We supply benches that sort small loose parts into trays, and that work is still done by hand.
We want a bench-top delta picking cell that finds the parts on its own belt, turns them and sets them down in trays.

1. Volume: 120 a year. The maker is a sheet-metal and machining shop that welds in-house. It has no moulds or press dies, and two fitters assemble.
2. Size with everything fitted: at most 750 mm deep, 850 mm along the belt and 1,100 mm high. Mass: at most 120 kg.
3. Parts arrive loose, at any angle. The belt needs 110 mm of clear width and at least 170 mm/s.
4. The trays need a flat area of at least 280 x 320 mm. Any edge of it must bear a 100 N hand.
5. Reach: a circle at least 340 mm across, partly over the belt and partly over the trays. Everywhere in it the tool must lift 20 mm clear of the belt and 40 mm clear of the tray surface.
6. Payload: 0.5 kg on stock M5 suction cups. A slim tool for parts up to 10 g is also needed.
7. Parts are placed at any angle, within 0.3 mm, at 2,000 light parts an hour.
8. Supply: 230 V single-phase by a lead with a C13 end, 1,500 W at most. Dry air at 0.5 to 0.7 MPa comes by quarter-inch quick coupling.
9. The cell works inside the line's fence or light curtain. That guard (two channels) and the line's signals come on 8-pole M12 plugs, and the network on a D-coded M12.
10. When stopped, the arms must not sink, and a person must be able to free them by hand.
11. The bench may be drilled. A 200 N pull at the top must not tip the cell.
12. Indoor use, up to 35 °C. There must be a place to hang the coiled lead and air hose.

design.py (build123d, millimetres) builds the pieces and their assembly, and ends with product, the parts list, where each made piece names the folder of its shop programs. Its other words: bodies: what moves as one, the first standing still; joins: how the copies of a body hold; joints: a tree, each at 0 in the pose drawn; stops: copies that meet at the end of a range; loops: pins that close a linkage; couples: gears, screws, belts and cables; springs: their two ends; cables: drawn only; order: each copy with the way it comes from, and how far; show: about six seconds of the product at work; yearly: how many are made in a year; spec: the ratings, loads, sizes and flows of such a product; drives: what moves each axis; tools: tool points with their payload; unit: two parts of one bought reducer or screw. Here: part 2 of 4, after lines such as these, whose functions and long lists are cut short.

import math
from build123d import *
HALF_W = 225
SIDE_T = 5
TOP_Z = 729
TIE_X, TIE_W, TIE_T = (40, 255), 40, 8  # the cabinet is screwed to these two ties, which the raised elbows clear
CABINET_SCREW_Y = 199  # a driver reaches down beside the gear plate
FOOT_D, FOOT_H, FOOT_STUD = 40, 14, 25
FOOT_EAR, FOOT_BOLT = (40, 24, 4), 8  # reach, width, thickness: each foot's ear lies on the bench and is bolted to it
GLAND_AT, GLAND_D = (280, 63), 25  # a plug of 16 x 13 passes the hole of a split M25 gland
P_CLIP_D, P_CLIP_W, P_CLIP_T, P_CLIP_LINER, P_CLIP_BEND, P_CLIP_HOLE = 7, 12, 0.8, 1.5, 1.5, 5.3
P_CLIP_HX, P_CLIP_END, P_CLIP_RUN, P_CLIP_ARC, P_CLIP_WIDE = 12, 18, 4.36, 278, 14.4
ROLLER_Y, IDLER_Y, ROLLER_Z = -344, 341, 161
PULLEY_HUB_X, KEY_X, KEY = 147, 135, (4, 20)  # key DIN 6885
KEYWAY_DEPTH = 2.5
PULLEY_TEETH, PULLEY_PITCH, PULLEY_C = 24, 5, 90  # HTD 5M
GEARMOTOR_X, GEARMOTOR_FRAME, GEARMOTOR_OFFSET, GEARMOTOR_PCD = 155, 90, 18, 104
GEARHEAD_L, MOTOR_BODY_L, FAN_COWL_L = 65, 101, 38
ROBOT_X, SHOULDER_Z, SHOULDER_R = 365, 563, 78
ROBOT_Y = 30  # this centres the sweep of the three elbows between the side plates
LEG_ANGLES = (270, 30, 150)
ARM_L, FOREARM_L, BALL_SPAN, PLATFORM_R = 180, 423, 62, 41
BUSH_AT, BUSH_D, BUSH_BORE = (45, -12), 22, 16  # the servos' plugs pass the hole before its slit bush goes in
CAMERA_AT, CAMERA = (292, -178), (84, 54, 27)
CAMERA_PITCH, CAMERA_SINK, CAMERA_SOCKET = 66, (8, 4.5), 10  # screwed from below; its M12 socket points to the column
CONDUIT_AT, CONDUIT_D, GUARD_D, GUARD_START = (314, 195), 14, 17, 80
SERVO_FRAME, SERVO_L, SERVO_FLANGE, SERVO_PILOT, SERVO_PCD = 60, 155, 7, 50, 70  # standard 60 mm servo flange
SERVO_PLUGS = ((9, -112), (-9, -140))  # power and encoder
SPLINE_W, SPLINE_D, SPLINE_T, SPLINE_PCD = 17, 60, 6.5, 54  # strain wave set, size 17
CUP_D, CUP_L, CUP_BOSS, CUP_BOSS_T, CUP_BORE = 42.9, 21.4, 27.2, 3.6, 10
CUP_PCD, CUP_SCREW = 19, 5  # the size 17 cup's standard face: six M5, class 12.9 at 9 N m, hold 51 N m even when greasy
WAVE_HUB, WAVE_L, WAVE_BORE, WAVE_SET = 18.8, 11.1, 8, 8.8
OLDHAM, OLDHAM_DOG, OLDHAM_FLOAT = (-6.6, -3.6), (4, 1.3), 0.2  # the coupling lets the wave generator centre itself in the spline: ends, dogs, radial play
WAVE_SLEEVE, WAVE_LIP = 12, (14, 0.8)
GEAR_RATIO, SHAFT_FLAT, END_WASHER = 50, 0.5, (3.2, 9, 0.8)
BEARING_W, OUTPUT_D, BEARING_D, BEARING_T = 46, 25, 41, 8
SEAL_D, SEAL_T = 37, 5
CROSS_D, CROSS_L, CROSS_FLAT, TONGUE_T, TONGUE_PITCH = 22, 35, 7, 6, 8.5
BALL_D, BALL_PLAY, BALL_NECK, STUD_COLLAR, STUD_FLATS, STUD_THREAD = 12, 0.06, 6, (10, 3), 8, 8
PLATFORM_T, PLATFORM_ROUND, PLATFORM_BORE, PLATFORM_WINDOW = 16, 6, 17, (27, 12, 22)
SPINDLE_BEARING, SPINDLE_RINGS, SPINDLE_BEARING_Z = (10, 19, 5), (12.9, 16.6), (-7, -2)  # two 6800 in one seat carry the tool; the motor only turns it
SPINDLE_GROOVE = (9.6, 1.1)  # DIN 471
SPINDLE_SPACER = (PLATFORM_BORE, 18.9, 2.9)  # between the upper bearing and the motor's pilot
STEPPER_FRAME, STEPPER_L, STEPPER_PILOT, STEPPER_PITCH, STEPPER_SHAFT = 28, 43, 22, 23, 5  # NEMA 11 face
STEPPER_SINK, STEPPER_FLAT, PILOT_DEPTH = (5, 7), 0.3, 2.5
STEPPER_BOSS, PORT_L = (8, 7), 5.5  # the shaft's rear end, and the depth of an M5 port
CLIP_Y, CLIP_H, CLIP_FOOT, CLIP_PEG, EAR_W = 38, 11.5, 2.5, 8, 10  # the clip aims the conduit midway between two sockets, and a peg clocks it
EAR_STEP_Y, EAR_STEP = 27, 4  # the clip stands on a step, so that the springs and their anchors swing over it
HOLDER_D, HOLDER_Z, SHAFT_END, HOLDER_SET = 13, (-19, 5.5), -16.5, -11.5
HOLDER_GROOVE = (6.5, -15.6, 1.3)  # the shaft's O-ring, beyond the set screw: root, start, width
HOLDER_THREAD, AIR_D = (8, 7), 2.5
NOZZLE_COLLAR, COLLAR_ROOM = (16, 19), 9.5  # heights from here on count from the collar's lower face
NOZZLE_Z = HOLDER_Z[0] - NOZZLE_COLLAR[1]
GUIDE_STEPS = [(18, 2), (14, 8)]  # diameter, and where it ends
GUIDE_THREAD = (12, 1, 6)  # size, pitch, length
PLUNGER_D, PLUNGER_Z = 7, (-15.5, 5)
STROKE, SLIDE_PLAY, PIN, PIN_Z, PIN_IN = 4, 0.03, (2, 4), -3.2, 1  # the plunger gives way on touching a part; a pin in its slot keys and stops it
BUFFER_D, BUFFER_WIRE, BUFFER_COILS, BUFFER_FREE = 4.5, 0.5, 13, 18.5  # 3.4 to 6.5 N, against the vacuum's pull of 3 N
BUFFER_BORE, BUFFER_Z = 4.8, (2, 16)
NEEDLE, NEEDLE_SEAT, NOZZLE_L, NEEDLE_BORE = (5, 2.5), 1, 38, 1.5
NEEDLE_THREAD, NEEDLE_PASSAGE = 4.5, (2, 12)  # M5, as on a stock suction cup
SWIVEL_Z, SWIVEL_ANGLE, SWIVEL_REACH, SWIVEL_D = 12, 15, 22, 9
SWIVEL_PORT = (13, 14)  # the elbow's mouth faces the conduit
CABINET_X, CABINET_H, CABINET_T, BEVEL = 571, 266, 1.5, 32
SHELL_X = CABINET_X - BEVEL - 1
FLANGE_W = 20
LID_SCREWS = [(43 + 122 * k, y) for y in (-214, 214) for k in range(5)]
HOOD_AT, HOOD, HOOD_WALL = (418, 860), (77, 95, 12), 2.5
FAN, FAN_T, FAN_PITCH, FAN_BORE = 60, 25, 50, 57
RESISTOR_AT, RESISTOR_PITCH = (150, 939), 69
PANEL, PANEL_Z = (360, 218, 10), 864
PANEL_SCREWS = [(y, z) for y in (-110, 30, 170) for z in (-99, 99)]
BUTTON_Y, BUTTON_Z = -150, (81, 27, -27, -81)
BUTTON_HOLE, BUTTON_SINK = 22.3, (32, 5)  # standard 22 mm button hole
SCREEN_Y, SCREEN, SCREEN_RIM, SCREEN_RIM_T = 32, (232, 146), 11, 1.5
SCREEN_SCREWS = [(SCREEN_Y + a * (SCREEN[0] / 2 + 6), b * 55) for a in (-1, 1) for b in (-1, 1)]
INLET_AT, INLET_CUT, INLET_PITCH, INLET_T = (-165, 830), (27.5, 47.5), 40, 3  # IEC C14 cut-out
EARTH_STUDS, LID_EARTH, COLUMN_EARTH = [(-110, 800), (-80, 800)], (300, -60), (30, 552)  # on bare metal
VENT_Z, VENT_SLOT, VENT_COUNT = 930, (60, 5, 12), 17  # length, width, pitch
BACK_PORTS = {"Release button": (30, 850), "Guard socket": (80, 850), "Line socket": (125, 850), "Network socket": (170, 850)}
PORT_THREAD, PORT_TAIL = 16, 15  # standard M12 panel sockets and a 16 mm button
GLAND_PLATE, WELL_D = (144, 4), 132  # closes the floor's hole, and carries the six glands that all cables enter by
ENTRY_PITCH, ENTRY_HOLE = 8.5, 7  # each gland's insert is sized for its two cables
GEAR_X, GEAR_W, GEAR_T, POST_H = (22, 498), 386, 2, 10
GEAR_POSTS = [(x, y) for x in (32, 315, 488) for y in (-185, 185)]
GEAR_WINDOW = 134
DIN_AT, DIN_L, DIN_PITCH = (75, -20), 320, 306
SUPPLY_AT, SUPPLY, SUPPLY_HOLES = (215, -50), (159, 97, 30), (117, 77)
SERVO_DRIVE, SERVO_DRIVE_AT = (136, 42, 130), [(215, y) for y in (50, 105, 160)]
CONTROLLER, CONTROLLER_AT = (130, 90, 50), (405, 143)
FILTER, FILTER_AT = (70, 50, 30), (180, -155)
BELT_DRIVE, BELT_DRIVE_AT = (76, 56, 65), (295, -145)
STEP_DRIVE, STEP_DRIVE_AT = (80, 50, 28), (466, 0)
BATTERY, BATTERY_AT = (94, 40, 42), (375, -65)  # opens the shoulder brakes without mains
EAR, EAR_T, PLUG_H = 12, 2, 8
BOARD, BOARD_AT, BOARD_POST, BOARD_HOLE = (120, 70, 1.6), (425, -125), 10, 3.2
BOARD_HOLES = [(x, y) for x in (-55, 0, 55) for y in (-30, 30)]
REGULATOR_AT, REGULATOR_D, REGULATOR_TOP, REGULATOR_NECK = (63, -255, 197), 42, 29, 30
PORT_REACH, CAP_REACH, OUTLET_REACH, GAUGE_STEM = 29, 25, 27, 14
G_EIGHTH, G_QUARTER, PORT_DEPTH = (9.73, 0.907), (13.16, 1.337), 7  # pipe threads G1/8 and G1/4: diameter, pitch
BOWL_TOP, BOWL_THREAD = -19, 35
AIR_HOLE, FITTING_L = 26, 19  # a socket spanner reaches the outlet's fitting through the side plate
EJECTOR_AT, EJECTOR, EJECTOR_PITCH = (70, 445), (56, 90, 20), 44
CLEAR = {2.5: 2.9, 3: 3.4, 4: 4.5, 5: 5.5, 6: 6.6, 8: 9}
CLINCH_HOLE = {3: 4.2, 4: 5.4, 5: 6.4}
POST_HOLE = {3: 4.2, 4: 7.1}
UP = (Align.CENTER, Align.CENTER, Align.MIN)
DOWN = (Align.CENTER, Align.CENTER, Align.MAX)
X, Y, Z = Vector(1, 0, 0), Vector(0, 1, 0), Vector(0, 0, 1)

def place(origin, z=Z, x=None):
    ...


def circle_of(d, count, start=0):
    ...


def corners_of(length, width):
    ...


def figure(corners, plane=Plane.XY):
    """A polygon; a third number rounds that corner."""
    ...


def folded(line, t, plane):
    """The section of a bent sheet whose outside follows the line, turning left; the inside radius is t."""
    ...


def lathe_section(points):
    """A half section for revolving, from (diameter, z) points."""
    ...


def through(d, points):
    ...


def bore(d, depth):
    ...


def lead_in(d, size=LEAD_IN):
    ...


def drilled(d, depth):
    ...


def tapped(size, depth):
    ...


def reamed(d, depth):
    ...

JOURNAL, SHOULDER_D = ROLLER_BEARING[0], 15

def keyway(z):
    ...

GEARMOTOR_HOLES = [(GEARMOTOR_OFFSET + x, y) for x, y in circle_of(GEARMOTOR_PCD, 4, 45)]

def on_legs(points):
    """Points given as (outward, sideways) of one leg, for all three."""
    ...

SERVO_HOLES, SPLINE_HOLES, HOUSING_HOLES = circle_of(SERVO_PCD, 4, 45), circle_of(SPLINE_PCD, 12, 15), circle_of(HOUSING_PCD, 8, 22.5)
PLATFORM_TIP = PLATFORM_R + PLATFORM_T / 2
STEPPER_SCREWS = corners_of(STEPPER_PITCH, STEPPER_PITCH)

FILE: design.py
def make_platform():
    half, top = CROSS_L / 2, PLATFORM_T / 2
    seat = SPINDLE_BEARING[1]
    fork = half / math.tan(math.radians(60))
    star = on_legs([(fork, -half), (PLATFORM_TIP, -half), (PLATFORM_TIP, half)])
    root = 2 * fork + EAR_W / 2 * math.tan(math.radians(30))
    ear = [(EAR_W / 2, root, 3.5), (EAR_W / 2, CLIP_Y + 5, 3), (-EAR_W / 2, CLIP_Y + 5, 3), (-EAR_W / 2, root, 3.5)]  # carries the conduit's clip
    with BuildPart() as platform:
        extrude(figure([(*star[0], 10), *star[1:3], (*star[3], 10), *star[4:6], *ear, *star[7:]]), top, both=True)
        fillet([e for e in platform.edges().filter_by(Plane.XY) if abs(math.hypot(e.center().X, e.center().Y) - PLATFORM_TIP) < 0.01], PLATFORM_ROUND)
        with BuildSketch(Plane.XY.offset(-top)):
            with PolarLocations(PLATFORM_WINDOW[0], 3, LEG_ANGLES[0]):
                RectangleRounded(*PLATFORM_WINDOW[1:], 3.5)
        extrude(amount=PLATFORM_T, mode=Mode.SUBTRACT)
        Hole(PLATFORM_BORE / 2)
        through(CLEAR[2.5], STEPPER_SCREWS)
        with Locations((0, EAR_STEP_Y, top)):
            Box(2 * EAR_W, CLIP_Y, EAR_STEP, align=(Align.CENTER, Align.MIN, Align.MAX), mode=Mode.SUBTRACT)
        through(3, [(0, CLIP_Y)])
        with Locations((0, CLIP_Y - CLIP_PEG, top - EAR_STEP)):
            drilled(2.5, 4)
        with Locations((0, 0, top)):
            bore(STEPPER_PILOT, PILOT_DEPTH)
            bore(seat, top - SPINDLE_BEARING_Z[0])
        with Locations((0, 0, top - PILOT_DEPTH)):
            lead_in(seat, 0.3)
        with Locations(*[place((*p, -top), -Z) for p in STEPPER_SCREWS]):
            bore(*STEPPER_SINK)
        with Locations(*[Rot(0, 0, a) * place((PLATFORM_R, s * half, 0), Y * s) for a in LEG_ANGLES for s in (-1, 1)]):
            tapped(5, STUD_THREAD + 1.5)
    return platform.part


def make_spindle_spacer():
    inside, outside, height = SPINDLE_SPACER
    with BuildPart() as spacer:
        Cylinder(outside / 2, height, align=UP)
        Hole(inside / 2)
    return spacer.part


def stud(d, root, shoulder, end, relief):
    """A threaded spigot from its chamfered end to its shoulder, with a relief there."""
    way = math.copysign(1, end - shoulder)
    return [(root, end), (d, end - way * (d - root) / 2), (d, shoulder + way * relief), (root, shoulder + way * relief), (root, shoulder)]


HOLDER_END = HOLDER_Z[0] - HOLDER_THREAD[1]
HOLDER_SHANK = [*stud(HOLDER_THREAD[0], 6.4, HOLDER_Z[0], HOLDER_END, 2), (HOLDER_D, HOLDER_Z[0])]
SPINDLE_FIT, SPINDLE_CLIP_Z = SPINDLE_BEARING[0] - 0.01, SPINDLE_BEARING_Z[1] + SPINDLE_BEARING[2]
HOLDER_JOURNAL = [(SPINDLE_FIT - 0.6, HOLDER_Z[1]), (SPINDLE_FIT, HOLDER_Z[1] - 0.3), (SPINDLE_FIT, SPINDLE_BEARING_Z[0]), (HOLDER_D, SPINDLE_BEARING_Z[0])]
HOLDER_RECESS = NOZZLE_Z + BUFFER_Z[1] - HOLDER_END


def make_nozzle_holder():
    root, width = SPINDLE_GROOVE
    groove = [(SPINDLE_FIT, SPINDLE_CLIP_Z), (root, SPINDLE_CLIP_Z), (root, SPINDLE_CLIP_Z + width), (SPINDLE_FIT, SPINDLE_CLIP_Z + width)]
    with BuildPart() as holder:
        revolve(lathe_section([(AIR_D, HOLDER_END), *HOLDER_SHANK, *HOLDER_JOURNAL[:1:-1], *groove, *HOLDER_JOURNAL[1::-1], (AIR_D, HOLDER_Z[1])]), Axis.Z)
        with Locations((0, 0, HOLDER_Z[1])):
            reamed(STEPPER_SHAFT, HOLDER_Z[1] - SHAFT_END + 0.5)
            lead_in(STEPPER_SHAFT)
        with Locations((0, 0, HOLDER_GROOVE[1] + HOLDER_GROOVE[2])):
            bore(HOLDER_GROOVE[0], HOLDER_GROOVE[2])
        with Locations(place((0, 0, HOLDER_END), -Z)):
            bore(BUFFER_BORE, HOLDER_RECESS)
        with Locations(place((0, HOLDER_D / 2, HOLDER_SET), Y)):
            bore(3, HOLDER_D / 2)
    return holder.part


def make_nozzle_collar():
    d, length = NOZZLE_COLLAR
    size, pitch, deep = GUIDE_THREAD
    with BuildPart() as collar:
        Cylinder(d / 2, length, align=UP)
        chamfer(collar.edges().filter_by(GeomType.CIRCLE), 0.5)
        Hole(HOLDER_THREAD[0] / 2)
        with Locations(place((0, 0, 0), -Z)):
            bore(size, deep + 1.5 * pitch)
            bore(size - pitch, COLLAR_ROOM)
    return collar.part


GUIDE_SHANK = stud(GUIDE_THREAD[0], 10.6, 0, GUIDE_THREAD[2], 1.6)
GUIDE_FRONT = [(GUIDE_STEPS[1][0], -GUIDE_STEPS[1][1]), (GUIDE_STEPS[1][0], -GUIDE_STEPS[0][1]), (GUIDE_STEPS[0][0], -GUIDE_STEPS[0][1]), (GUIDE_STEPS[0][0], 0)]


def make_nozzle_guide():
    with BuildPart() as guide:
        revolve(lathe_section([(PLUNGER_D, GUIDE_FRONT[0][1]), *GUIDE_FRONT, *GUIDE_SHANK[::-1], (PLUNGER_D, GUIDE_THREAD[2])]), Axis.Z)
        with Locations(place((0, 0, GUIDE_FRONT[0][1]), -Z)):
            lead_in(PLUNGER_D, 0.3)
        with Locations(place((0, GUIDE_STEPS[1][0] / 2, PIN_Z), Y)):
            bore(PIN[0], GUIDE_STEPS[1][0] / 2)
    return guide.part


PLUNGER_FIT, SLOT_FLOOR = PLUNGER_D - SLIDE_PLAY, PLUNGER_D / 2 - PIN_IN - 0.1
PLUNGER_OUTSIDE = [(PLUNGER_FIT - 0.6, PLUNGER_Z[1]), (PLUNGER_FIT, PLUNGER_Z[1] - 0.3), (PLUNGER_FIT, PLUNGER_Z[0])]


def make_plunger():
    with BuildPart() as plunger:
        revolve(lathe_section([(AIR_D, PLUNGER_Z[1]), *PLUNGER_OUTSIDE, (AIR_D, PLUNGER_Z[0])]), Axis.Z)
        with Locations((0, 0, PLUNGER_Z[1])):
            bore(BUFFER_BORE, PLUNGER_Z[1] - BUFFER_Z[0])
        with Locations(place((0, 0, PLUNGER_Z[0]), -Z)):
            tapped(5, PORT_L)
        with BuildSketch(Plane.XZ.offset(-SLOT_FLOOR)):
            with Locations((0, PIN_Z - STROKE / 2)):
                SlotOverall(STROKE + PIN[0], PIN[0] + SLIDE_PLAY, rotation=90)
        extrude(amount=-PLUNGER_D, mode=Mode.SUBTRACT)
    return plunger.part


def make_plunger_spring():
    with BuildPart() as spring:
        Cylinder(BUFFER_D / 2, BUFFER_Z[1] - BUFFER_Z[0], align=UP)
        Hole(BUFFER_D / 2 - BUFFER_WIRE)
    return spring.part


NEEDLE_TOP = PLUNGER_Z[0] + NEEDLE_THREAD
NOZZLE_FRONT = [(NEEDLE[1], -NOZZLE_L), (NEEDLE[0], PLUNGER_Z[0] - NEEDLE_SEAT), (PLUNGER_D, PLUNGER_Z[0] - NEEDLE_SEAT), (PLUNGER_D, PLUNGER_Z[0])]
NOZZLE_SHANK = stud(5, 3.8, PLUNGER_Z[0], NEEDLE_TOP, 1.3)


def make_nozzle():
    with BuildPart() as nozzle:
        revolve(lathe_section([(NEEDLE_BORE, -NOZZLE_L), *NOZZLE_FRONT, *NOZZLE_SHANK[::-1], (NEEDLE_BORE, NEEDLE_TOP)]), Axis.Z)
        with Locations((0, 0, NEEDLE_TOP)):
            drilled(*NEEDLE_PASSAGE)
    return nozzle.part


# ---- Cabinet; the shell's floor lies on z = 0
SHELL_H = CABINET_H - CABINET_T
CABINET_SCREWS = [(x, s * CABINET_SCREW_Y) for x in TIE_X for s in (-1, 1)]
RESISTOR_SCREWS = [(RESISTOR_AT[0] + s * RESISTOR_PITCH / 2, RESISTOR_AT[1]) for s in (-1, 1)]
FAN_SCREWS = [(HOOD_AT[0] + x, HOOD_AT[1] + z) for x, z in corners_of(FAN_PITCH, FAN_PITCH)]


def make_cabinet_shell():
    t, lip, front = CABINET_T, HALF_W - FLANGE_W, CABINET_X - CABINET_T
    edge = HALF_W - 2 * t - 2
    start = CABINET_X - BEVEL + HALF_W - edge - t * math.sqrt(2)
    with BuildPart() as shell:
        extrude(folded([(-lip, SHELL_H), (-HALF_W, SHELL_H), (-HALF_W, 0), (HALF_W, 0), (HALF_W, SHELL_H), (lip, SHELL_H)], t, Plane.YZ), SHELL_X, dir=X)
        extrude(figure([(SHELL_X, -edge), (start, -edge), (front, front - start - edge, 2), (front, edge + start - front, 2), (start, edge), (SHELL_X, edge)]), t, dir=Z)
        with Locations((ROBOT_X, ROBOT_Y, t)):
            bore(WELL_D, t)
        for d, points in ((CLEAR[6], CABINET_SCREWS), (POST_HOLE[4], GEAR_POSTS)):
            with Locations(*[(*p, t) for p in points]):
                bore(d, t)
        with Locations(*[(*p, SHELL_H) for p in LID_SCREWS]):
            bore(CLINCH_HOLE[4], t)
        for d, points in ((FAN_BORE, [HOOD_AT]), (CLEAR[4], FAN_SCREWS), (CLEAR[3], RESISTOR_SCREWS)):
            with Locations(*[place((x, -HALF_W, z - TOP_Z), -Y) for x, z in points]):
                bore(d, t)
    return shell.part


ENTRY_ANGLES = [a + turn for turn in (0, 60) for a in LEG_ANGLES]  # over each servo's bush, and midway between


def make_gland_plate():
    with BuildPart() as plate:
        Cylinder(GLAND_PLATE[0] / 2, GLAND_PLATE[1], align=UP)
        through(GLAND_D, [Vector(BUSH_AT).rotate(Axis.Z, a) for a in ENTRY_ANGLES])
    return plate.part


def make_cabinet_front():
    side = HALF_W - BEVEL
    back = SHELL_X - CABINET_X + CABINET_T / math.sqrt(2)
    with BuildPart() as front:
        extrude(folded([(back, back - side), (0, -side), (0, side), (back, side - back)], CABINET_T, Plane.XY), SHELL_H)
        with BuildSketch(Plane.YZ):
            with Locations((0, PANEL_Z - TOP_Z)):
                with Locations((SCREEN_Y, 0)):
                    RectangleRounded(SCREEN[0] + 2 * SCREEN_RIM + 4, SCREEN[1] + 2 * SCREEN_RIM + 4, 5)
                with Locations(*[(BUTTON_Y, z) for z in BUTTON_Z]):
                    Circle(BUTTON_SINK[0] / 2 + 1)
                with Locations(*PANEL_SCREWS):
                    Circle(CLEAR[4] / 2)
        extrude(amount=-CABINET_T, mode=Mode.SUBTRACT)
    return front.part


INLET_SCREWS = [(INLET_AT[0] + s * INLET_PITCH / 2, INLET_AT[1]) for s in (-1, 1)]


def make_cabinet_back():
    t, half, lip = CABINET_T, HALF_W - CABINET_T, HALF_W - FLANGE_W - 0.3
    with BuildPart() as back:
        extrude(figure([(-half, t, 2), (half, t, 2), (half, SHELL_H - t, 2), (lip, SHELL_H - t), (lip, SHELL_H), (-lip, SHELL_H), (-lip, SHELL_H - t), (-half, SHELL_H - t, 2)]), t)
        with BuildSketch():
            with Locations((0, -TOP_Z)):
                with Locations(INLET_AT):
                    RectangleRounded(*INLET_CUT, 1)
                with Locations(*INLET_SCREWS):
                    Circle(CLINCH_HOLE[3] / 2)
                with Locations(*EARTH_STUDS):
                    Circle(2)
                with Locations(*BACK_PORTS.values()):
                    Circle(PORT_THREAD / 2 + 0.1)
                with Locations((100, VENT_Z)), GridLocations(VENT_SLOT[2], 0, VENT_COUNT, 1):
                    SlotOverall(*VENT_SLOT[:2], rotation=90)
        extrude(amount=t, mode=Mode.SUBTRACT)
    return back.part


def make_lid():
    side = HALF_W - BEVEL
    with BuildPart() as lid:
        extrude(figure([(0, -HALF_W, 1), (CABINET_X - BEVEL, -HALF_W, 3), (CABINET_X, -side, 3), (CABINET_X, side, 3), (CABINET_X - BEVEL, HALF_W, 3), (0, HALF_W, 1)]), CABINET_T)
        through(CLEAR[4], LID_SCREWS)
        through(4, [LID_EARTH])
    return lid.part


def ears_of(at, size, way=(1, 0)):
    reach = size[0] / 2 + EAR / 2
    return [(at[0] + s * reach * way[0], at[1] + s * reach * way[1]) for s in (-1, 1)]


UNIT_SCREWS = ([p for at in SERVO_DRIVE_AT for p in ears_of(at, SERVO_DRIVE)] + ears_of(CONTROLLER_AT, CONTROLLER) + ears_of(FILTER_AT, FILTER)
               + ears_of(BELT_DRIVE_AT, BELT_DRIVE) + ears_of(STEP_DRIVE_AT, STEP_DRIVE, (0, 1)) + ears_of(BATTERY_AT, BATTERY))
DIN_SCREWS = [(DIN_AT[0], DIN_AT[1] + s * DIN_PITCH / 2) for s in (-1, 1)]
GEAR_NUTS = UNIT_SCREWS + DIN_SCREWS
SUPPLY_SCREWS = [(SUPPLY_AT[0] + x, SUPPLY_AT[1] + y) for x, y in corners_of(*SUPPLY_HOLES)]
BOARD_SCREWS = [(BOARD_AT[0] + x, BOARD_AT[1] + y) for x, y in BOARD_HOLES]


def make_gear_plate():
    with BuildPart() as plate:
        with BuildSketch():
            with Locations((sum(GEAR_X) / 2, 0)):
                RectangleRounded(GEAR_X[1] - GEAR_X[0], GEAR_W, 5)
        extrude(amount=GEAR_T)
        through(GEAR_WINDOW, [(ROBOT_X, ROBOT_Y)])
        through(CLEAR[4], GEAR_POSTS)
        through(CLEAR[3], SUPPLY_SCREWS)
        through(POST_HOLE[3], BOARD_SCREWS)
        through(CLINCH_HOLE[4], GEAR_NUTS)
    return plate.part


def make_operator_panel():
    with BuildPart() as panel:
        with BuildSketch():
            RectangleRounded(*PANEL[:2], 4)
        extrude(amount=PANEL[2])
        with BuildSketch():
            with Locations((SCREEN_Y, 0)):
                RectangleRounded(SCREEN[0] + 0.6, SCREEN[1] + 0.6, 5.5)
        extrude(amount=PANEL[2], mode=Mode.SUBTRACT)
        with Locations(*[place((BUTTON_Y, z, 0), -Z) for z in BUTTON_Z]):
            bore(BUTTON_HOLE, PANEL[2])
            bore(*BUTTON_SINK)
        with Locations(*[place((*p, 0), -Z) for p in PANEL_SCREWS + SCREEN_SCREWS]):
            tapped(4, 6)
    return panel.part


def make_vent_hood():
    width, height, depth = HOOD
    with BuildPart() as hood:
        with BuildSketch():
            RectangleRounded(width, height, 1.5)
        extrude(amount=depth)
        with Locations((0, -HOOD_WALL, 0)):  # open below
            Box(width - 2 * HOOD_WALL, height, depth - HOOD_WALL, align=UP, mode=Mode.SUBTRACT)
        with Locations(*[place((*p, 0), -Z) for p in corners_of(FAN_PITCH, FAN_PITCH)]):
            Cylinder(5, depth - HOOD_WALL, align=DOWN)
            bore(5, depth - HOOD_WALL)
    return hood.part


def make_output_board():
    with BuildPart() as board:
        with BuildSketch():
            RectangleRounded(*BOARD[:2], 3)
        extrude(amount=BOARD[2])
        through(BOARD_HOLE, BOARD_HOLES)
    return board.part


# ---- Standard parts
CAP_HEAD = {2.5: (4.5, 2), 3: (5.5, 2.5), 4: (7, 3), 5: (8.5, 4), 6: (10, 5), 8: (13, 6)}  # head, key
WASHER, LOCK_WASHER = {5: (5.3, 10, 1), 6: (6.4, 12, 1.6)}, (4.1, 7.6, 0.9)
SINK_D, BOLT_HEAD = {3: 6.7, 5: 11.2}, 4
HEXAGON = {4: (7, 3.2), 6: (10, 5.2), 10: (16, 5)}  # across flats, nut height


def hexagon(across, plane=Plane.XY):
    with BuildSketch(plane) as sketch:
        RegularPolygon(across / 2, 6, major_radius=False)
    return sketch.sketch


def shank(d, length):
    tip = min(0.12 * d, 0.6)
    return [(0, -length), (d - 2 * tip, -length), (d, tip - length)]


def make_cap_screw(d, length):
    head, key = CAP_HEAD[d]
    with BuildPart() as screw:
        revolve(lathe_section([*shank(d, length), (d, 0), (head, 0), (head, 0.9 * d), (head - 0.2 * d, d), (0, d)]), Axis.Z)
        extrude(hexagon(key, Plane.XY.offset(d)), -0.55 * d, mode=Mode.SUBTRACT)
    return screw.part


def make_button_screw(d, length):
    with BuildPart() as screw:
        revolve(lathe_section([*shank(d, length), (d, 0), (1.9 * d, 0), (1.9 * d, 0.08 * d), (1.6 * d, 0.3 * d), (0.8 * d, 0.55 * d), (0, 0.55 * d)]), Axis.Z)
        extrude(hexagon(d / 2 + 0.5, Plane.XY.offset(0.55 * d)), -0.33 * d, mode=Mode.SUBTRACT)
    return screw.part


def make_flat_screw(d, length):
    with BuildPart() as screw:
        revolve(lathe_section([*shank(d, length), (d, (d - SINK_D[d]) / 2), (SINK_D[d], 0), (0, 0)]), Axis.Z)
        extrude(hexagon(d / 2 + 0.5), -0.44 * d, mode=Mode.SUBTRACT)
    return screw.part


def make_set_screw(d, length):
    with BuildPart() as screw:
        revolve(lathe_section([*shank(d, length), (d, 0), (0, 0)]), Axis.Z)
        extrude(hexagon(d / 2), -d / 2, mode=Mode.SUBTRACT)
    return screw.part


def make_hex_bolt(d, length):
    with BuildPart() as bolt:
        revolve(lathe_section([*shank(d, length), (d, 0), (0, 0)]), Axis.Z)
        extrude(hexagon(HEXAGON[d][0]), BOLT_HEAD)
    return bolt.part


def make_nut(d):
    with BuildPart() as nut:
        extrude(hexagon(HEXAGON[d][0]), HEXAGON[d][1])
        Hole(d / 2)
    return nut.part


def make_ring(d, outside, height):
    with BuildPart() as ring:
        Cylinder(outside / 2, height, align=UP)
        Hole(d / 2)
    return ring.part


def make_dowel(d, length):
    with BuildPart() as pin:
        Cylinder(d / 2, length, align=UP)
        chamfer(pin.edges().filter_by(GeomType.CIRCLE), d / 10)
    return pin.part


def make_clinch_nut(d):
    body, height = {3: (6.3, 1.5), 4: (7.9, 2), 5: (8.7, 2)}[d]
    with BuildPart() as nut:
        revolve(lathe_section([(d, -0.9), (CLINCH_HOLE[d], -0.9), (CLINCH_HOLE[d], 0), (body, 0), (body, height), (d, height)]), Axis.Z)
    return nut.part


def make_stud(d, length):
    with BuildPart() as stud:
        Cylinder(d / 2, length, align=UP)
        chamfer(stud.edges().sort_by(Axis.Z)[-1], 0.12 * d)
    return stud.part


def make_insert():
    with BuildPart() as insert:
        Cylinder(2.5, 6, align=DOWN)
        Hole(2)
    return insert.part


def make_hex_post(height):
    with BuildPart() as post:
        extrude(hexagon(7), height)
        Cylinder(2, SIDE_T, align=DOWN)
        with Locations((0, 0, height)):
            bore(4, 10)
    return post.part


def make_key():
    with BuildPart() as key:
        extrude(keyway(0), KEY[0])
    return key.part


def make_foot():
    reach, width, t = FOOT_EAR
    with BuildPart() as foot:  # the stud turns in its base, and is captive there
        revolve(lathe_section([(0, -FOOT_H), (FOOT_D - 1, -FOOT_H), (FOOT_D, 0.5 - FOOT_H), (FOOT_D, 4 - FOOT_H, 2), (18, 7 - FOOT_H), (0, 7 - FOOT_H)]), Axis.Z)
        with BuildSketch(Plane.XY.offset(-FOOT_H)):
            with Locations((reach / 2, 0)):
                SlotCenterToCenter(reach, width)
        extrude(amount=t)
        through(CLEAR[FOOT_BOLT], [(reach, 0)])
        extrude(hexagon(14), -7)
        Cylinder(5, FOOT_STUD, align=UP)
    return foot.part


GLANDS = {20: (25, 27), 25: (30, 30)}  # across flats, height

def make_gland(d, hole, cables=1):
    across, height = GLANDS[d]
    with BuildPart() as gland:
        Cylinder(d / 2, 8, align=DOWN)
        extrude(hexagon(across), 6)
        Cylinder(d / 2, 9, align=UP)
        extrude(hexagon(across, Plane.XY.offset(8)), height - 13)
        with Locations((0, 0, height - 5)):
            Cone(across / 2 - 0.2, d / 2 - 1, 5, align=UP)
        with GridLocations(ENTRY_PITCH, 0, cables, 1):
            Hole(hole / 2)
    return gland.part


def make_cable_bush():
    with BuildPart() as bush:
        Cylinder(BUSH_D / 2 + 0.25, 10, align=DOWN)
        Cylinder(BUSH_D / 2 + 1, 10, align=UP)
        Hole(BUSH_BORE / 2)
        fillet(bush.edges().group_by(Axis.Z)[-1], 1.2)
    return bush.part


def make_p_clip_band():
    r, b = P_CLIP_D / 2 + P_CLIP_LINER + P_CLIP_T / 2, P_CLIP_BEND + P_CLIP_T / 2  # to the middle of the band: the loop, the upper leg's bend
    zl, zu = r + P_CLIP_T / 2, 1.5 * P_CLIP_T + 0.2
    fall = math.asin((zl - zu - b) / (r + b))
    xb = (r + b) * math.cos(fall)
    deg = math.degrees(fall)
    with BuildPart() as band:
        with BuildLine(Plane.XZ) as path:
            Line((P_CLIP_END, P_CLIP_T / 2), (0, P_CLIP_T / 2))
            CenterArc((0, zl), r, -90, -270 - deg)
            CenterArc((xb, zu + b), b, 180 - deg, 90 + deg)
            Line((xb, zu), (P_CLIP_END, zu))
        with BuildSketch(Plane(origin=(P_CLIP_END, 0, P_CLIP_T / 2), x_dir=(0, 1, 0), z_dir=(-1, 0, 0))):
            Rectangle(P_CLIP_W, P_CLIP_T)
        sweep(path=path.line)
        with Locations((P_CLIP_HX, 0)):
            Cylinder(P_CLIP_HOLE / 2, 10, mode=Mode.SUBTRACT)
        fillet(band.edges().filter_by(Axis.Z).group_by(Axis.X)[-1], 0.4 * P_CLIP_W)  # the legs' rounded ends
    return band.part


def make_p_clip_liner():
    r = P_CLIP_D / 2 + P_CLIP_LINER  # the band's inside
    zl = r + P_CLIP_T
    with BuildPart() as liner:
        with BuildSketch(Plane.YZ) as channel:  # a channel that grips the band's edges
            with Locations((0, (P_CLIP_T + P_CLIP_LINER - 0.8) / 2)):
                Rectangle(P_CLIP_WIDE, P_CLIP_T + P_CLIP_LINER + 0.8)
            with Locations((0, P_CLIP_T / 2)):
                Rectangle(P_CLIP_W + 0.1, P_CLIP_T + 0.1, mode=Mode.SUBTRACT)
            with Locations((0, -0.5)):
                Rectangle(P_CLIP_W - 4, 1.2, mode=Mode.SUBTRACT)
        extrude(amount=P_CLIP_RUN)
        revolve(channel.sketch, axis=Axis((0, 0, zl), (0, 1, 0)), revolution_arc=P_CLIP_ARC)
        split(bisect_by=Plane.XY)  # the screw presses the lips flat on the face below
    return liner.part


# ---- Bought units of the shoulder drives
SERVO_ROOM = 54
SERVO_BEARINGS = (-14, -101)
SERVO_CAP = 26
SERVO_PLUG = (16, 22, 13)


def make_servo_housing():
    half, notch, cap = SERVO_FRAME / 2, 20, SERVO_CAP - SERVO_L
    quarter = [(half, notch, 1), (notch, notch, 4.5), (notch, half, 1)]
    section = [(x * c - y * s, x * s + y * c, r) for c, s in ((1, 0), (0, 1), (-1, 0), (0, -1)) for x, y, r in quarter]
    with BuildPart() as housing:
        with BuildSketch():
            RectangleRounded(SERVO_FRAME, SERVO_FRAME, 4)
        extrude(amount=-SERVO_FLANGE)
        extrude(figure(section), -SERVO_L)
        chamfer(housing.faces().sort_by(Axis.Z)[0].edges(), 0.8)
        with BuildSketch(Plane.XY.offset(cap), Plane.XY.offset(-86), Plane.XY.offset(-18)):  # seams of the end shields and the encoder's cap
            Rectangle(SERVO_FRAME + 2, SERVO_FRAME + 2)
            Rectangle(SERVO_FRAME - 1.2, SERVO_FRAME - 1.2, mode=Mode.SUBTRACT)
        extrude(amount=0.8, mode=Mode.SUBTRACT)
        Cylinder(SERVO_PILOT / 2 - 0.01, 3, align=UP)
        with Locations(*[(x, half - 1, z) for x, z in SERVO_PLUGS]):
            Box(SERVO_PLUG[0], SERVO_PLUG[2] + 1, SERVO_PLUG[1], align=(Align.CENTER, Align.MIN, Align.CENTER))
        revolve(lathe_section([(0, 3), (14.2, 3), (14.2, -6), (32, -6), (32, -14), (SERVO_ROOM, -14), (SERVO_ROOM, -93), (32, -93), (32, -101), (18, -101), (18, -104),
                               (48, -104), (48, 3 - SERVO_L), (0, 3 - SERVO_L)]), Axis.Z, mode=Mode.SUBTRACT)
        with Locations(*SERVO_HOLES):
            bore(CLEAR[5], SERVO_FLANGE)
    return housing.part


def make_servo_stator():
    with BuildPart() as stator:
        revolve(lathe_section([(31, -80), (34, -80), (34, -89, 3), (50, -89, 3), (50, -80), (SERVO_ROOM, -80), (SERVO_ROOM, -28), (50, -28), (50, -19, 3), (34, -19, 3), (34, -28), (31, -28)]), Axis.Z)
    return stator.part


def make_servo_bearing():
    with BuildPart() as bearing:
        revolve(lathe_section([(15.04, 0), (19, 0), (19, 0.6), (28, 0.6), (28, 0), (32, 0), (32, 8), (28, 8), (28, 7.4), (19, 7.4), (19, 8), (15.04, 8)]), Axis.Z)
    return bearing.part


def make_servo_brake():
    with BuildPart() as brake:  # magnet with its springs, and the plates on both sides of the rotor's disc
        revolve(lathe_section([(17, -104), (48, -104), (48, -127), (20, -127), (20, -124.3), (43, -124.3), (43, -120.7), (17, -120.7)]), Axis.Z)
    return brake.part


def make_servo_encoder():
    with BuildPart() as encoder:  # reading board on its carrier
        revolve(lathe_section([(0, -143), (38, -143), (38, -130), (48, -130), (48, -133), (42, -133), (42, -145), (0, -145)]), Axis.Z)
        with Locations((0, 0, -145), (11, 6, -145), (-10, -8, -145)):
            Box(8, 8, 2, align=DOWN)
    return encoder.part


SHAFT_SHOULDER = SPLINE_W - WAVE_L


def make_servo_rotor():
    with BuildPart() as rotor:  # shaft with magnets, brake disc and code disc
        revolve(lathe_section([(0, SPLINE_W - 0.3), (WAVE_BORE - 0.6, SPLINE_W - 0.3), (WAVE_BORE - 0.01, SPLINE_W - 0.6), (WAVE_BORE - 0.01, SHAFT_SHOULDER), (14, SHAFT_SHOULDER), (14, -5.5),
                               (15, -6.5), (15, -14.1), (18, -14.1), (18, -28), (30, -28), (30, -80), (18, -80), (18, -92.9), (15, -92.9), (15, -121), (41, -121), (41, -124),
                               (9, -124), (9, -140), (32, -140), (32, -141.5), (0, -141.5)]), Axis.Z)
        with Locations((WAVE_BORE / 2, 0, SHAFT_SHOULDER)):  # flat for the set screw
            Box(2 * SHAFT_FLAT, WAVE_BORE, 5, align=UP, mode=Mode.SUBTRACT)
        with Locations((0, 0, SPLINE_W - 0.3)):
            bore(3, 7)
    return rotor.part


def make_circular_spline():
    with BuildPart() as ring:
        Cylinder(SPLINE_D / 2 - 0.01, SPLINE_T, align=DOWN)
        chamfer(ring.edges().filter_by(GeomType.CIRCLE), 0.5)
        Hole(CUP_D / 2 + 0.2)
        through(3.5, SPLINE_HOLES)
    return ring.part


def make_flexspline():
    with BuildPart() as cup:
        revolve(lathe_section([(CUP_BORE, CUP_L), (CUP_BOSS, CUP_L), (CUP_BOSS, CUP_L - 0.3), (CUP_D - 0.5, CUP_L - 0.3, 2), (CUP_D - 0.5, 0.5), (CUP_D, 0), (CUP_D, -SPLINE_T), (CUP_D - 1.6, -SPLINE_T),
                               (CUP_D - 1.6, CUP_L - 0.85, 1.5), (CUP_BOSS, CUP_L - 0.85), (CUP_BOSS, CUP_L - CUP_BOSS_T), (CUP_BORE, CUP_L - CUP_BOSS_T)]), Axis.Z)
        through(CLEAR[CUP_SCREW], circle_of(CUP_PCD, 6))
    return cup.part


def make_wave_hub():
    (start, _), (lip, lip_t) = OLDHAM, WAVE_LIP
    with BuildPart() as hub:
        revolve(lathe_section([(0, -WAVE_L), (WAVE_HUB, -WAVE_L), (WAVE_HUB, start), (WAVE_SLEEVE, start), (WAVE_SLEEVE, -lip_t), (lip, -lip_t), (lip, 0), (0, 0)]), Axis.Z)
        with Locations((0, 0, start)):
            Box(WAVE_HUB - 1, *OLDHAM_DOG, align=UP)
        Hole(WAVE_BORE / 2)
        with Locations(*[place(way * (WAVE_HUB / 2) - Z * WAVE_SET, way) for way in (X, Y)]):
            bore(3, WAVE_HUB / 2 - 2)
    return hub.part


def make_oldham_ring():
    (start, end), (width, height) = OLDHAM, OLDHAM_DOG
    with BuildPart() as ring:
        with Locations((0, 0, start)):
            Cylinder(WAVE_HUB / 2, end - start, align=UP)
            Box(2 * WAVE_HUB, width, height + 0.1, align=UP, mode=Mode.SUBTRACT)
        with Locations((0, 0, end)):
            Box(width, 2 * WAVE_HUB, height + 0.1, align=DOWN, mode=Mode.SUBTRACT)
        Hole(WAVE_SLEEVE / 2 + OLDHAM_FLOAT)
    return ring.part


def make_wave_generator():
    (_, end), (width, height), play = OLDHAM, OLDHAM_DOG, 2 * OLDHAM_FLOAT
    with BuildPart() as plug:
        Cylinder(CUP_D / 2 - 0.9, SPLINE_T - 0.3, align=DOWN)
        with BuildSketch(Plane.XY.offset(-SPLINE_T)):  # gap between the races of its thin bearing
            Circle(18.9)
            Circle(16.5, mode=Mode.SUBTRACT)
        extrude(amount=SPLINE_T / 2, mode=Mode.SUBTRACT)
        with Locations((0, 0, -SPLINE_T / 2)), PolarLocations(17.7, 23):
            Sphere(1.5)
        with Locations((0, 0, end)):
            bore(WAVE_HUB + play, SPLINE_T)
            Box(width, WAVE_HUB + 2, height, align=DOWN)
        Hole(WAVE_SLEEVE / 2 + OLDHAM_FLOAT)
        bore(WAVE_LIP[0] + play, WAVE_LIP[1])
    return plug.part


ROLLER_PITCH, ROLLER_V = 32.7, 2.1


def make_cross_roller_outer():
    p, c = ROLLER_PITCH + 0.5, BEARING_T / 2
    with BuildPart() as ring:
        revolve(lathe_section([(p, 0), (BEARING_D - 0.8, 0), (BEARING_D, 0.4), (BEARING_D, BEARING_T - 0.4), (BEARING_D - 0.8, BEARING_T), (p, BEARING_T), (p, c + ROLLER_V), (p + 2 * ROLLER_V, c), (p, c - ROLLER_V)]), Axis.Z)
    return ring.part


def make_cross_roller_inner():
    p, c = ROLLER_PITCH, BEARING_T / 2
    with BuildPart() as ring:
        revolve(lathe_section([(OUTPUT_D, 0.4), (OUTPUT_D + 0.8, 0), (p - 0.5, 0), (p - 0.5, c - ROLLER_V), (p, c - ROLLER_V), (p + 2 * ROLLER_V, c), (p, c + ROLLER_V), (p - 0.5, c + ROLLER_V),
                               (p - 0.5, BEARING_T), (OUTPUT_D + 0.8, BEARING_T), (OUTPUT_D, BEARING_T - 0.4)]), Axis.Z)
    return ring.part


def make_circlip(groove, t, back, lug, hole):
    """DIN 471: its thickness, its width opposite the gap, its lugs' height and their holes."""
    inner, side = groove / 2, 2 * hole
    with BuildPart() as ring:
        with BuildSketch():
            with Locations((0, 0.2 * back)):
                Circle(inner + 0.8 * back)
            with Locations((-side, -0.6 * inner), (side, -0.6 * inner)):
                Rectangle(side, inner + lug, align=(Align.CENTER, Align.MAX))
            Circle(inner + lug, mode=Mode.INTERSECT)
            Circle(inner, mode=Mode.SUBTRACT)
            Rectangle(side, 2 * groove, align=(Align.CENTER, Align.MAX), mode=Mode.SUBTRACT)
            with Locations(*[(s * side, -math.sqrt((inner + lug - hole) ** 2 - side ** 2)) for s in (-1, 1)]):
                Circle(hole / 2, mode=Mode.SUBTRACT)
        extrude(amount=t)
    return ring.part


def make_shaft_seal():
    d = OUTPUT_D
    with BuildPart() as seal:
        revolve(lathe_section([(SEAL_D - 1, 0), (SEAL_D, 0.7), (SEAL_D, SEAL_T - 0.7), (SEAL_D - 1, SEAL_T), (SEAL_D - 3, SEAL_T), (SEAL_D - 3, 1.5), (d + 4, 1.5), (d + 3.5, 2.2), (d + 5, 3.3),
                               (d + 4, 4.7), (d + 3, 4.7), (d - 0.02, 3.6), (d + 2.4, 1.5), (d + 2.5, 0)]), Axis.Z)
    return seal.part


# ---- Bought units on the platform
STEPPER_BORE, STEPPER_PLUG_X, STEPPER_PLUG_Z = 3, -3, CLIP_H - EAR_STEP
TORQUE_SCREW = (-STEPPER_PITCH / 2, STEPPER_PITCH / 2)  # in the motor's rear face


def make_spindle_outer_ring():
    (_, d, width), (inside, shield) = SPINDLE_BEARING, SPINDLE_RINGS
    with BuildPart() as ring:
        Cylinder(d / 2, width, align=UP)
        Hole(inside / 2)
        with Locations((0, 0, width), place((0, 0, 0), -Z)):
            bore(shield, 0.3)
    return ring.part


def make_stepper_case():
    half = STEPPER_FRAME / 2
    with BuildPart() as case:
        with BuildSketch() as face:
            Rectangle(STEPPER_FRAME, STEPPER_FRAME)
            chamfer(face.vertices(), 1)
        extrude(amount=STEPPER_L)
        with BuildSketch(Plane.XY.offset(8), Plane.XY.offset(STEPPER_L - 12)):  # seams of the end shields
            Rectangle(STEPPER_FRAME + 2, STEPPER_FRAME + 2)
            Rectangle(STEPPER_FRAME - 1, STEPPER_FRAME - 1, mode=Mode.SUBTRACT)
        extrude(amount=1.5, mode=Mode.SUBTRACT)
        Cylinder(STEPPER_PILOT / 2 - 0.02, 2, align=DOWN)
        with Locations((STEPPER_PLUG_X, half, STEPPER_PLUG_Z)):
            Box(12, 8, 6)
        revolve(lathe_section([(0, -2), (STEPPER_SHAFT + 0.04, -2), (STEPPER_SHAFT + 0.04, 8), (15.4, 8), (15.4, 30), (STEPPER_SHAFT + 0.04, 30), (STEPPER_SHAFT + 0.04, STEPPER_L),
                               (0, STEPPER_L)]), Axis.Z, mode=Mode.SUBTRACT)
        with Locations((0, 0, STEPPER_L)):
            bore(STEPPER_BOSS[0] + 0.6, STEPPER_BOSS[1] + 0.3)
        with Locations(*[place((*p, 0), -Z) for p in STEPPER_SCREWS], (*TORQUE_SCREW, STEPPER_L)):
            bore(2.5, 4)
    return case.part


def make_stepper_rotor():
    end, boss = SHAFT_END - PLATFORM_T / 2, STEPPER_L - STEPPER_BOSS[1]
    with BuildPart() as rotor:
        revolve(lathe_section([(STEPPER_BORE, end), (STEPPER_SHAFT - 0.01, end), (STEPPER_SHAFT - 0.01, 8.1), (15, 8.1), (15, 29.9), (STEPPER_SHAFT - 0.01, 29.9),
                               (STEPPER_SHAFT - 0.01, boss), (STEPPER_BOSS[0], boss), (STEPPER_BOSS[0], STEPPER_L), (STEPPER_BORE, STEPPER_L)]), Axis.Z)
        with Locations((0, 0, STEPPER_L)):  # M5 port for the rotary union
            bore(5, PORT_L)
        with Locations((0, STEPPER_SHAFT / 2, HOLDER_SET - PLATFORM_T / 2)):  # flat for the set screw
            Box(STEPPER_SHAFT, 2 * STEPPER_FLAT, 4, mode=Mode.SUBTRACT)
    return rotor.part


SWIVEL_HEX, SWIVEL_SEAL_Z, SWIVEL_TOP, TORQUE_ARM = (7, 3), 8, SWIVEL_Z + 9, (5, 1)


def make_swivel_stem():
    """The rotary union's turning part, which screws into the motor's shaft."""
    with BuildPart() as stem:
        Cylinder(2.5, 4, align=DOWN)
        extrude(hexagon(SWIVEL_HEX[0]), SWIVEL_HEX[1])
        Cylinder(2.48, SWIVEL_Z - 2, align=UP)
        Hole(AIR_D / 2)
    return stem.part


def make_swivel_housing():
    """The union's standing part, with an arm that takes its seal's drag to the motor's case."""
    (width, t), start, reach = TORQUE_ARM, SWIVEL_HEX[1] + 0.5, math.hypot(*TORQUE_SCREW)
    knee, arm = SWIVEL_D / 2 + 2, Plane.XZ.rotated((0, 0, 135 - SWIVEL_ANGLE))
    with BuildPart() as housing:
        extrude(figure([(0, start), (knee, start), (knee, 0, t), (reach + 2.8, 0), (reach + 2.8, t), (knee + t, t), (knee + t, start + t, t), (0, start + t)], arm), width / 2, both=True)
        through(CLEAR[2.5], [arm.x_dir * reach])
        with Locations((0, 0, start)):
            Cylinder(SWIVEL_D / 2, SWIVEL_TOP - start, align=UP)
        chamfer(housing.faces().sort_by(Axis.Z)[-1].edges(), 1)
        with Locations((0, 0, SWIVEL_Z + 2)):
            bore(5, SWIVEL_Z)
        with Locations((0, 0, SWIVEL_SEAL_Z)):
            Cylinder(HOLDER_GROOVE[0] / 2, HOLDER_GROOVE[2], mode=Mode.SUBTRACT)
        with Locations(place((SWIVEL_D / 2, 0, SWIVEL_Z), X)):
            bore(AIR_D, SWIVEL_D / 2)
    return housing.part


def make_swivel_body():
    with BuildPart() as body:
        with Locations(place((SWIVEL_REACH, 0, SWIVEL_Z), X)):
            Cylinder(4.5, 4, align=DOWN)
            with Locations((0, 0, -4)):
                Cylinder(6.5, SWIVEL_REACH - 7, align=DOWN)
        with Locations(place((*SWIVEL_PORT, SWIVEL_Z), Y)):
            Cylinder(4.5, SWIVEL_PORT[1], align=DOWN)
            bore(4, 11)
            bore(AIR_D, SWIVEL_PORT[1])
        with Locations(place((SWIVEL_PORT[0] + 2, 0, SWIVEL_Z), X)):
            bore(AIR_D, SWIVEL_PORT[0])
        Cylinder(SWIVEL_D / 2, 2 * SWIVEL_Z, align=UP, mode=Mode.SUBTRACT)
    return body.part


def make_conduit_clip():
    axis, r = CLIP_H, CONDUIT_D / 2
    with BuildPart() as clip:
        with BuildSketch(Plane.XZ):
            Rectangle(EAR_W, axis, align=(Align.CENTER, Align.MIN))
            with Locations((0, axis)):
                Circle(r + 1.6)
                Circle(r, mode=Mode.SUBTRACT)
                Rectangle(9, 2 * r, align=(Align.CENTER, Align.MIN), mode=Mode.SUBTRACT)
        extrude(amount=4.5, both=True)
        Box(EAR_W, CLIP_PEG + 2.5, CLIP_FOOT, align=(Align.CENTER, Align.MAX, Align.MIN))
        with Locations((0, -CLIP_PEG)):
            Cylinder(1.2, 3, align=DOWN)
        Hole(CLEAR[3] / 2)
        with Locations((0, 0, axis)):
            bore(6.2, axis - CLIP_FOOT)
    return clip.part


def make_o_ring(d):
    with BuildPart() as ring:
        Torus(d / 2 + 0.5, 0.5)
    return ring.part


CAMERA_MOUTH = (-CAMERA[0] / 2 - CAMERA_SOCKET, 0, -CAMERA[2] / 2)
M12_DEPTH, PLUG_BEND, PLUG_ARM = 9, 17.5, 26  # IEC 61076-2 round plug


def make_camera():
    with BuildPart() as camera:
        with BuildSketch():
            RectangleRounded(*CAMERA[:2], 3)
        extrude(amount=-CAMERA[2])
        with Locations(place((0, 0, -CAMERA[2]), -Z)):  # ring light and lens
            bore(46, 3)
            Cylinder(11, 3, align=DOWN)
            bore(16, 2)
            with Locations((0, 0, -3)), PolarLocations(17, 12):
                Cylinder(2, 2, align=UP)
        with Locations(*[place((s * CAMERA_PITCH / 2, 0, -CAMERA[2]), -Z) for s in (-1, 1)]):
            bore(CLEAR[4], CAMERA[2])
            bore(*CAMERA_SINK)
        with Locations(place(CAMERA_MOUTH, -X)):
            Cylinder(7.5, CAMERA_SOCKET, align=DOWN)
            bore(12, M12_DEPTH)
    return camera.part


def make_camera_plug():
    with BuildPart() as plug:  # its ring's shoulder lies on z = 0, and the cable leaves along x
        Cylinder(6, M12_DEPTH - 0.5, align=DOWN)
        Cylinder(7.5, PLUG_BEND + 7.5, align=UP)
        chamfer(plug.faces().sort_by(Axis.Z)[-1].edges(), 1)
        with Locations(place((0, 0, PLUG_BEND), X)):
            Cylinder(5.5, PLUG_ARM, align=UP)
    return plug.part


# ---- Bought units of the conveyor
def make_gearmotor():
    half, body_end = GEARMOTOR_FRAME / 2, GEARHEAD_L + MOTOR_BODY_L
    with BuildPart() as motor:
        with BuildSketch(Plane((GEARMOTOR_OFFSET, 0, 0))):
            RectangleRounded(GEARMOTOR_FRAME, GEARMOTOR_FRAME, 5)
        extrude(amount=GEARHEAD_L)
        with BuildSketch(Plane((GEARMOTOR_OFFSET, 0, 28))):
            Rectangle(2 * GEARMOTOR_FRAME, 2 * GEARMOTOR_FRAME)
            RectangleRounded(GEARMOTOR_FRAME - 2, GEARMOTOR_FRAME - 2, 4, mode=Mode.SUBTRACT)
        extrude(amount=1, mode=Mode.SUBTRACT)
        with BuildSketch(Plane((GEARMOTOR_OFFSET, 0, GEARHEAD_L))):  # round stator with ribs in its corners
            Circle(half - 1)
            for y in (24, 36, -24, -36):
                with Locations((0, y)):
                    RectangleRounded(GEARMOTOR_FRAME - (4 if abs(y) < 30 else 12), 6, 2)
        extrude(amount=MOTOR_BODY_L)
        with BuildSketch(Plane((GEARMOTOR_OFFSET, 0, body_end))):
            RectangleRounded(GEARMOTOR_FRAME, GEARMOTOR_FRAME, 8)
        extrude(amount=FAN_COWL_L)
        chamfer(motor.faces().sort_by(Axis.Z)[-1].edges(), 1.5)
        with BuildSketch(Plane((GEARMOTOR_OFFSET, 0, body_end + FAN_COWL_L))):
            with GridLocations(38, 11, 2, 6):
                SlotOverall(30, 5)
        extrude(amount=-3, mode=Mode.SUBTRACT)
        with Locations(place((GEARMOTOR_OFFSET + half - 3, GLAND_AT[1] - ROLLER_Z + PULLEY_C, GLAND_AT[0] - GEARMOTOR_X), X)):
            Cylinder(7, 10, align=UP)
        with Locations(place((0, 0, 0), -Z)):
            bore(JOURNAL + 0.02, 20)
            with Locations((0, 0, -20)):
                bore(30, 6)
        with Locations(*[place((*p, 0), -Z) for p in GEARMOTOR_HOLES]):
            bore(6, 14)
    return motor.part


def make_gearmotor_shaft():
    with BuildPart() as shaft:
        revolve(lathe_section([(0, -32), (JOURNAL - 1, -32), (JOURNAL - 0.02, -31.5), (JOURNAL - 0.02, 20.1), (29, 20.1), (29, 25.9), (0, 25.9)]), Axis.Z)
        extrude(keyway(KEY_X - GEARMOTOR_X), KEY[0], mode=Mode.SUBTRACT)
    return shaft.part


PULLEY_PD = PULLEY_TEETH * PULLEY_PITCH / math.pi
PULLEY_LAND, PULLEY_HUB, PULLEY_FACE, PULLEY_FLANGE = 0.57, (27, 8), 17, (42, 1.5)
PULLEY_MIDDLE = PULLEY_HUB[1] + PULLEY_FLANGE[1] + PULLEY_FACE / 2
KEY_TOP = JOURNAL / 2 - KEYWAY_DEPTH + KEY[0]


def make_pulley():
    r = PULLEY_PD / 2 - PULLEY_LAND
    with BuildPart() as pulley:
        with BuildSketch(Plane.XY.offset(PULLEY_MIDDLE)):
            Circle(r)
            with PolarLocations(r, PULLEY_TEETH):
                SlotOverall(4.3, 3.2, mode=Mode.SUBTRACT)
        extrude(amount=PULLEY_FACE / 2, both=True)
        with Locations(*[(0, 0, PULLEY_MIDDLE + s * (PULLEY_FACE + PULLEY_FLANGE[1]) / 2) for s in (-1, 1)]):
            Cylinder(PULLEY_FLANGE[0] / 2, PULLEY_FLANGE[1])
        Cylinder(PULLEY_HUB[0] / 2, PULLEY_HUB[1], align=UP)
        Hole(JOURNAL / 2)
        Box(KEY_TOP + 0.3, KEY[0], 60, align=(Align.MIN, Align.CENTER, Align.CENTER), mode=Mode.SUBTRACT)
        with Locations(place((PULLEY_HUB[0] / 2, 0, PULLEY_HUB[1] / 2), X)):
            bore(5, PULLEY_HUB[0] / 2 - JOURNAL / 2)
    return pulley.part


def make_loop(span, inside, thickness, width):
    with BuildPart() as belt:
        with BuildSketch():
            with Locations((span / 2, 0)):
                SlotCenterToCenter(span, inside + 2 * thickness)
                SlotCenterToCenter(span, inside, mode=Mode.SUBTRACT)
        extrude(amount=width / 2, both=True)
    return belt.part


def make_toothed_belt():
    r = PULLEY_PD / 2 - PULLEY_LAND
    with BuildPart() as belt:
        add(make_loop(PULLEY_C, 2 * r, 1.7, 15))
        with BuildSketch():
            with Locations((PULLEY_C / 2, 0)), GridLocations(PULLEY_PITCH, 2 * r, PULLEY_C // PULLEY_PITCH + 1, 2):
                Circle(1.4)
            with PolarLocations(r, PULLEY_TEETH // 2 - 1, 105, 150, endpoint=True):
                Circle(1.4)
            with Locations((PULLEY_C, 0)), PolarLocations(r, PULLEY_TEETH // 2 - 1, -75, 150, endpoint=True):
                Circle(1.4)
        extrude(amount=7.5, both=True)
    return belt.part


# ---- Bought air parts
REGULATOR_PORTS = ((X, 17, PORT_REACH, G_QUARTER), (-X, 22, PORT_REACH, G_EIGHTH), (-Y, 30, CAP_REACH, G_EIGHTH), (Y, 18, OUTLET_REACH, G_QUARTER))


def make_regulator_body():
    with BuildPart() as body:
        revolve(lathe_section([(0, BOWL_TOP - PORT_DEPTH), (BOWL_THREAD, BOWL_TOP - PORT_DEPTH), (BOWL_THREAD, BOWL_TOP), (REGULATOR_D - 2, BOWL_TOP), (REGULATOR_D, BOWL_TOP + 2),
                               (REGULATOR_D, REGULATOR_TOP), (REGULATOR_NECK, REGULATOR_TOP), (REGULATOR_NECK, 43), (REGULATOR_NECK - 0.5, 44), (REGULATOR_NECK - 1, 74, 5), (0, 74)]), Axis.Z)
        for way, d, reach, (port, _) in REGULATOR_PORTS:
            with Locations(place(way * reach, way)):
                Cylinder(d / 2, reach - REGULATOR_D / 4, align=DOWN)
                bore(port, PORT_DEPTH + 2)
        with Locations(place(X * PORT_REACH, X), place(Y * OUTLET_REACH, Y)):
            bore(6, 30)
        with Locations(place((0, 0, BOWL_TOP - PORT_DEPTH), -Z)):
            bore(6, PORT_DEPTH)
    return body.part


def make_regulator_ring():
    with BuildPart() as ring:
        Cylinder(REGULATOR_D / 2 - 0.5, 12, align=UP)
        fillet(ring.edges().filter_by(GeomType.CIRCLE), 1.5)
        Hole(REGULATOR_NECK / 2)
    return ring.part


def make_regulator_bowl():
    with BuildPart() as bowl:
        revolve(lathe_section([(8, -98), (38, -88, 6), (40, BOWL_TOP), (BOWL_THREAD, BOWL_TOP), (BOWL_THREAD, BOWL_TOP - 10), (33, -86, 4), (8, -95)]), Axis.Z)
    return bowl.part


def make_filter_element():
    with BuildPart() as element:
        revolve(lathe_section([(0, BOWL_TOP - 1), (6, BOWL_TOP - 1), (6, BOWL_TOP - PORT_DEPTH), (20, BOWL_TOP - PORT_DEPTH), (20, -52), (26, -55), (26, -57), (6, -57), (6, -84), (0, -84)]), Axis.Z)
    return element.part


def make_air_plug():
    """Inlet plug of the quarter-inch quick coupling."""
    with BuildPart() as plug:
        revolve(lathe_section([(5, 0), (9, 0), (9, 13), (11.5, 14), (11.5, 17), (8, 18), (8, 22), (11, 23), (11, 25), (9.5, 26), (9.5, 30), (5, 30)]), Axis.Z)
        extrude(hexagon(14), 5)
        Cylinder(G_QUARTER[0] / 2, PORT_DEPTH, align=DOWN)
        Hole(2.5)
    return plug.part


def make_outlet_fitting():
    with BuildPart() as fitting:
        revolve(lathe_section([(0, 0), (11.8, 0), (11.8, 16.5), (8, 16.5), (8, 17.6), (10, 17.6), (10, FITTING_L), (0, FITTING_L)]), Axis.Z)
        extrude(hexagon(16), 5.5)
        Cylinder(G_QUARTER[0] / 2, PORT_DEPTH, align=DOWN)
        Hole(2.25)
        with Locations((0, 0, FITTING_L)):
            bore(6.2, 17)
    return fitting.part


def make_drain():
    with BuildPart() as drain:
        revolve(lathe_section([(3, -115), (6, -115), (6, -108), (10, -107), (10, -98), (8, -98), (8, -95), (3, -95)]), Axis.Z)
    return drain.part


def make_gauge_stem():
    with BuildPart() as stem:
        extrude(hexagon(12), 5)
        Cylinder(G_EIGHTH[0] / 2, GAUGE_STEM + PORT_DEPTH, align=UP)
        Cylinder(G_EIGHTH[0] / 2, PORT_DEPTH, align=DOWN)
    return stem.part


def make_gauge():
    with BuildPart() as gauge:
        Cylinder(27, 26, align=UP)
        fillet(gauge.edges().filter_by(GeomType.CIRCLE), 2)
        with Locations((0, 0, PORT_DEPTH + 1)):
            bore(G_EIGHTH[0], PORT_DEPTH + 1)
        with Locations((0, 0, 26)):
            bore(47, 3)
        with Locations((0, 0, 23)):
            with PolarLocations(19.5, 11, -45, 270, endpoint=True):
                Box(5, 0.8, 0.6, mode=Mode.SUBTRACT)
            Cylinder(2.5, 1.5, align=UP)
            Box(1.2, 17, 1, align=(Align.CENTER, Align.MIN, Align.MIN))
    return gauge.part


def make_port_cap():
    with BuildPart() as cap:
        Cylinder(14.5, 4, align=UP)
        chamfer(cap.edges().sort_by(Axis.Z)[-1], 0.8)
        Cylinder(G_EIGHTH[0] / 2, PORT_DEPTH, align=DOWN)
    return cap.part


EJECTOR_PORTS = {"air": ((-7, -53, 8), -Y), "vacuum": ((-7, 53, 8), Y), "valves": ((7, 53, 8), Y), "switch": ((36, 15, 8), X)}


def make_ejector():
    width, height, depth = EJECTOR
    with BuildPart() as ejector:
        Box(width, height - 40, depth, align=UP)
        with GridLocations(14, 0, 2, 1):  # supply and release valves
            Box(12, height, depth - 4, align=UP)
        with Locations(*[place(p, way) for p, way in EJECTOR_PORTS.values()]):
            Cylinder(5, 8, align=DOWN)
        through(CLEAR[4], [(-EJECTOR_PITCH / 2, 0), (EJECTOR_PITCH / 2, 0)])
    return ejector.part


# ---- Bought electrics
PORTS = {  # plugs on top of each case
    "Servo drive": {"mains in": (-58, -10), "mains on": (-58, 10), "bus in": (-35, -10), "bus on": (-35, 10), "link in": (-12, -10), "link on": (-12, 10),
                    "torque off in": (12, -10), "torque off on": (12, 10), "chopper": (35, -10), "brake": (35, 10), "motor": (58, -10), "encoder": (58, 10)},
    "Controller": {"bus": (-54, 32), "supply": (-54, 0), "belt": (-54, -32), "camera": (-22, -32), "sensor": (-22, 32), "outputs": (12, -32), "stepper": (54, -32), "screen": (54, 32), "start": (54, 0), "stop": (30, -12),
                   "safety": (-22, 0), "line": (12, 32), "network": (6, 8)},
    "Mains filter": {"line": (-25, 0), "load": (25, 12)},
    "Belt drive": {"mains": (-26, -16), "motor": (-26, 16), "control": (26, 16)},
    "Stepper drive": {"supply": (-28, 12), "motor": (0, 14), "control": (28, -12)},
    "Brake battery": {"button": (-38, 0), "board": (38, 0)},
}
DIN_UNITS = {  # width, height, and terminals on the shoulders
    "Breaker": (36, 68, {"in": (-32, 0), "out": (32, 9), "supply": (32, -9)}),
    "Contactor": (45, 84, {"in": (-32, -12), "coil": (-32, 12), "drives": (32, 12), "mirror": (32, 0), "belt": (32, -12)}),
    "Safety relay": (67.5, 104, {"stepper": (-32, -28), "coil": (-32, -17), "thermostat": (-32, -6), "guard": (-32, 17), "status": (-32, 28),
                                 "feedback": (32, -28), "stop": (32, -17), "reset": (32, -6), "brakes": (32, 6), "torque off": (32, 17), "supply": (32, 28)}),
    "Terminal block": (120, 48, {"mains": (-32, -50), "contactor": (-32, -36), "earth": (-32, -20), "lid": (-32, -8), "column": (-32, 4),
                                 "relay": (32, -36), "24 V": (32, -22), "screen": (32, 20), "controller": (32, 46)}),
}
DIN_H, DIN_SHOULDER = 7.5, 18
BOARD_PLUG_H = 5
BOARD_PLUGS = {"supply": (-42, 26), "brake 1": (-27, 26), "brake 2": (-13, 26), "brake 3": (14, 26), "valves": (37, 26), "inputs": (25, -27), "release": (8, 0)}
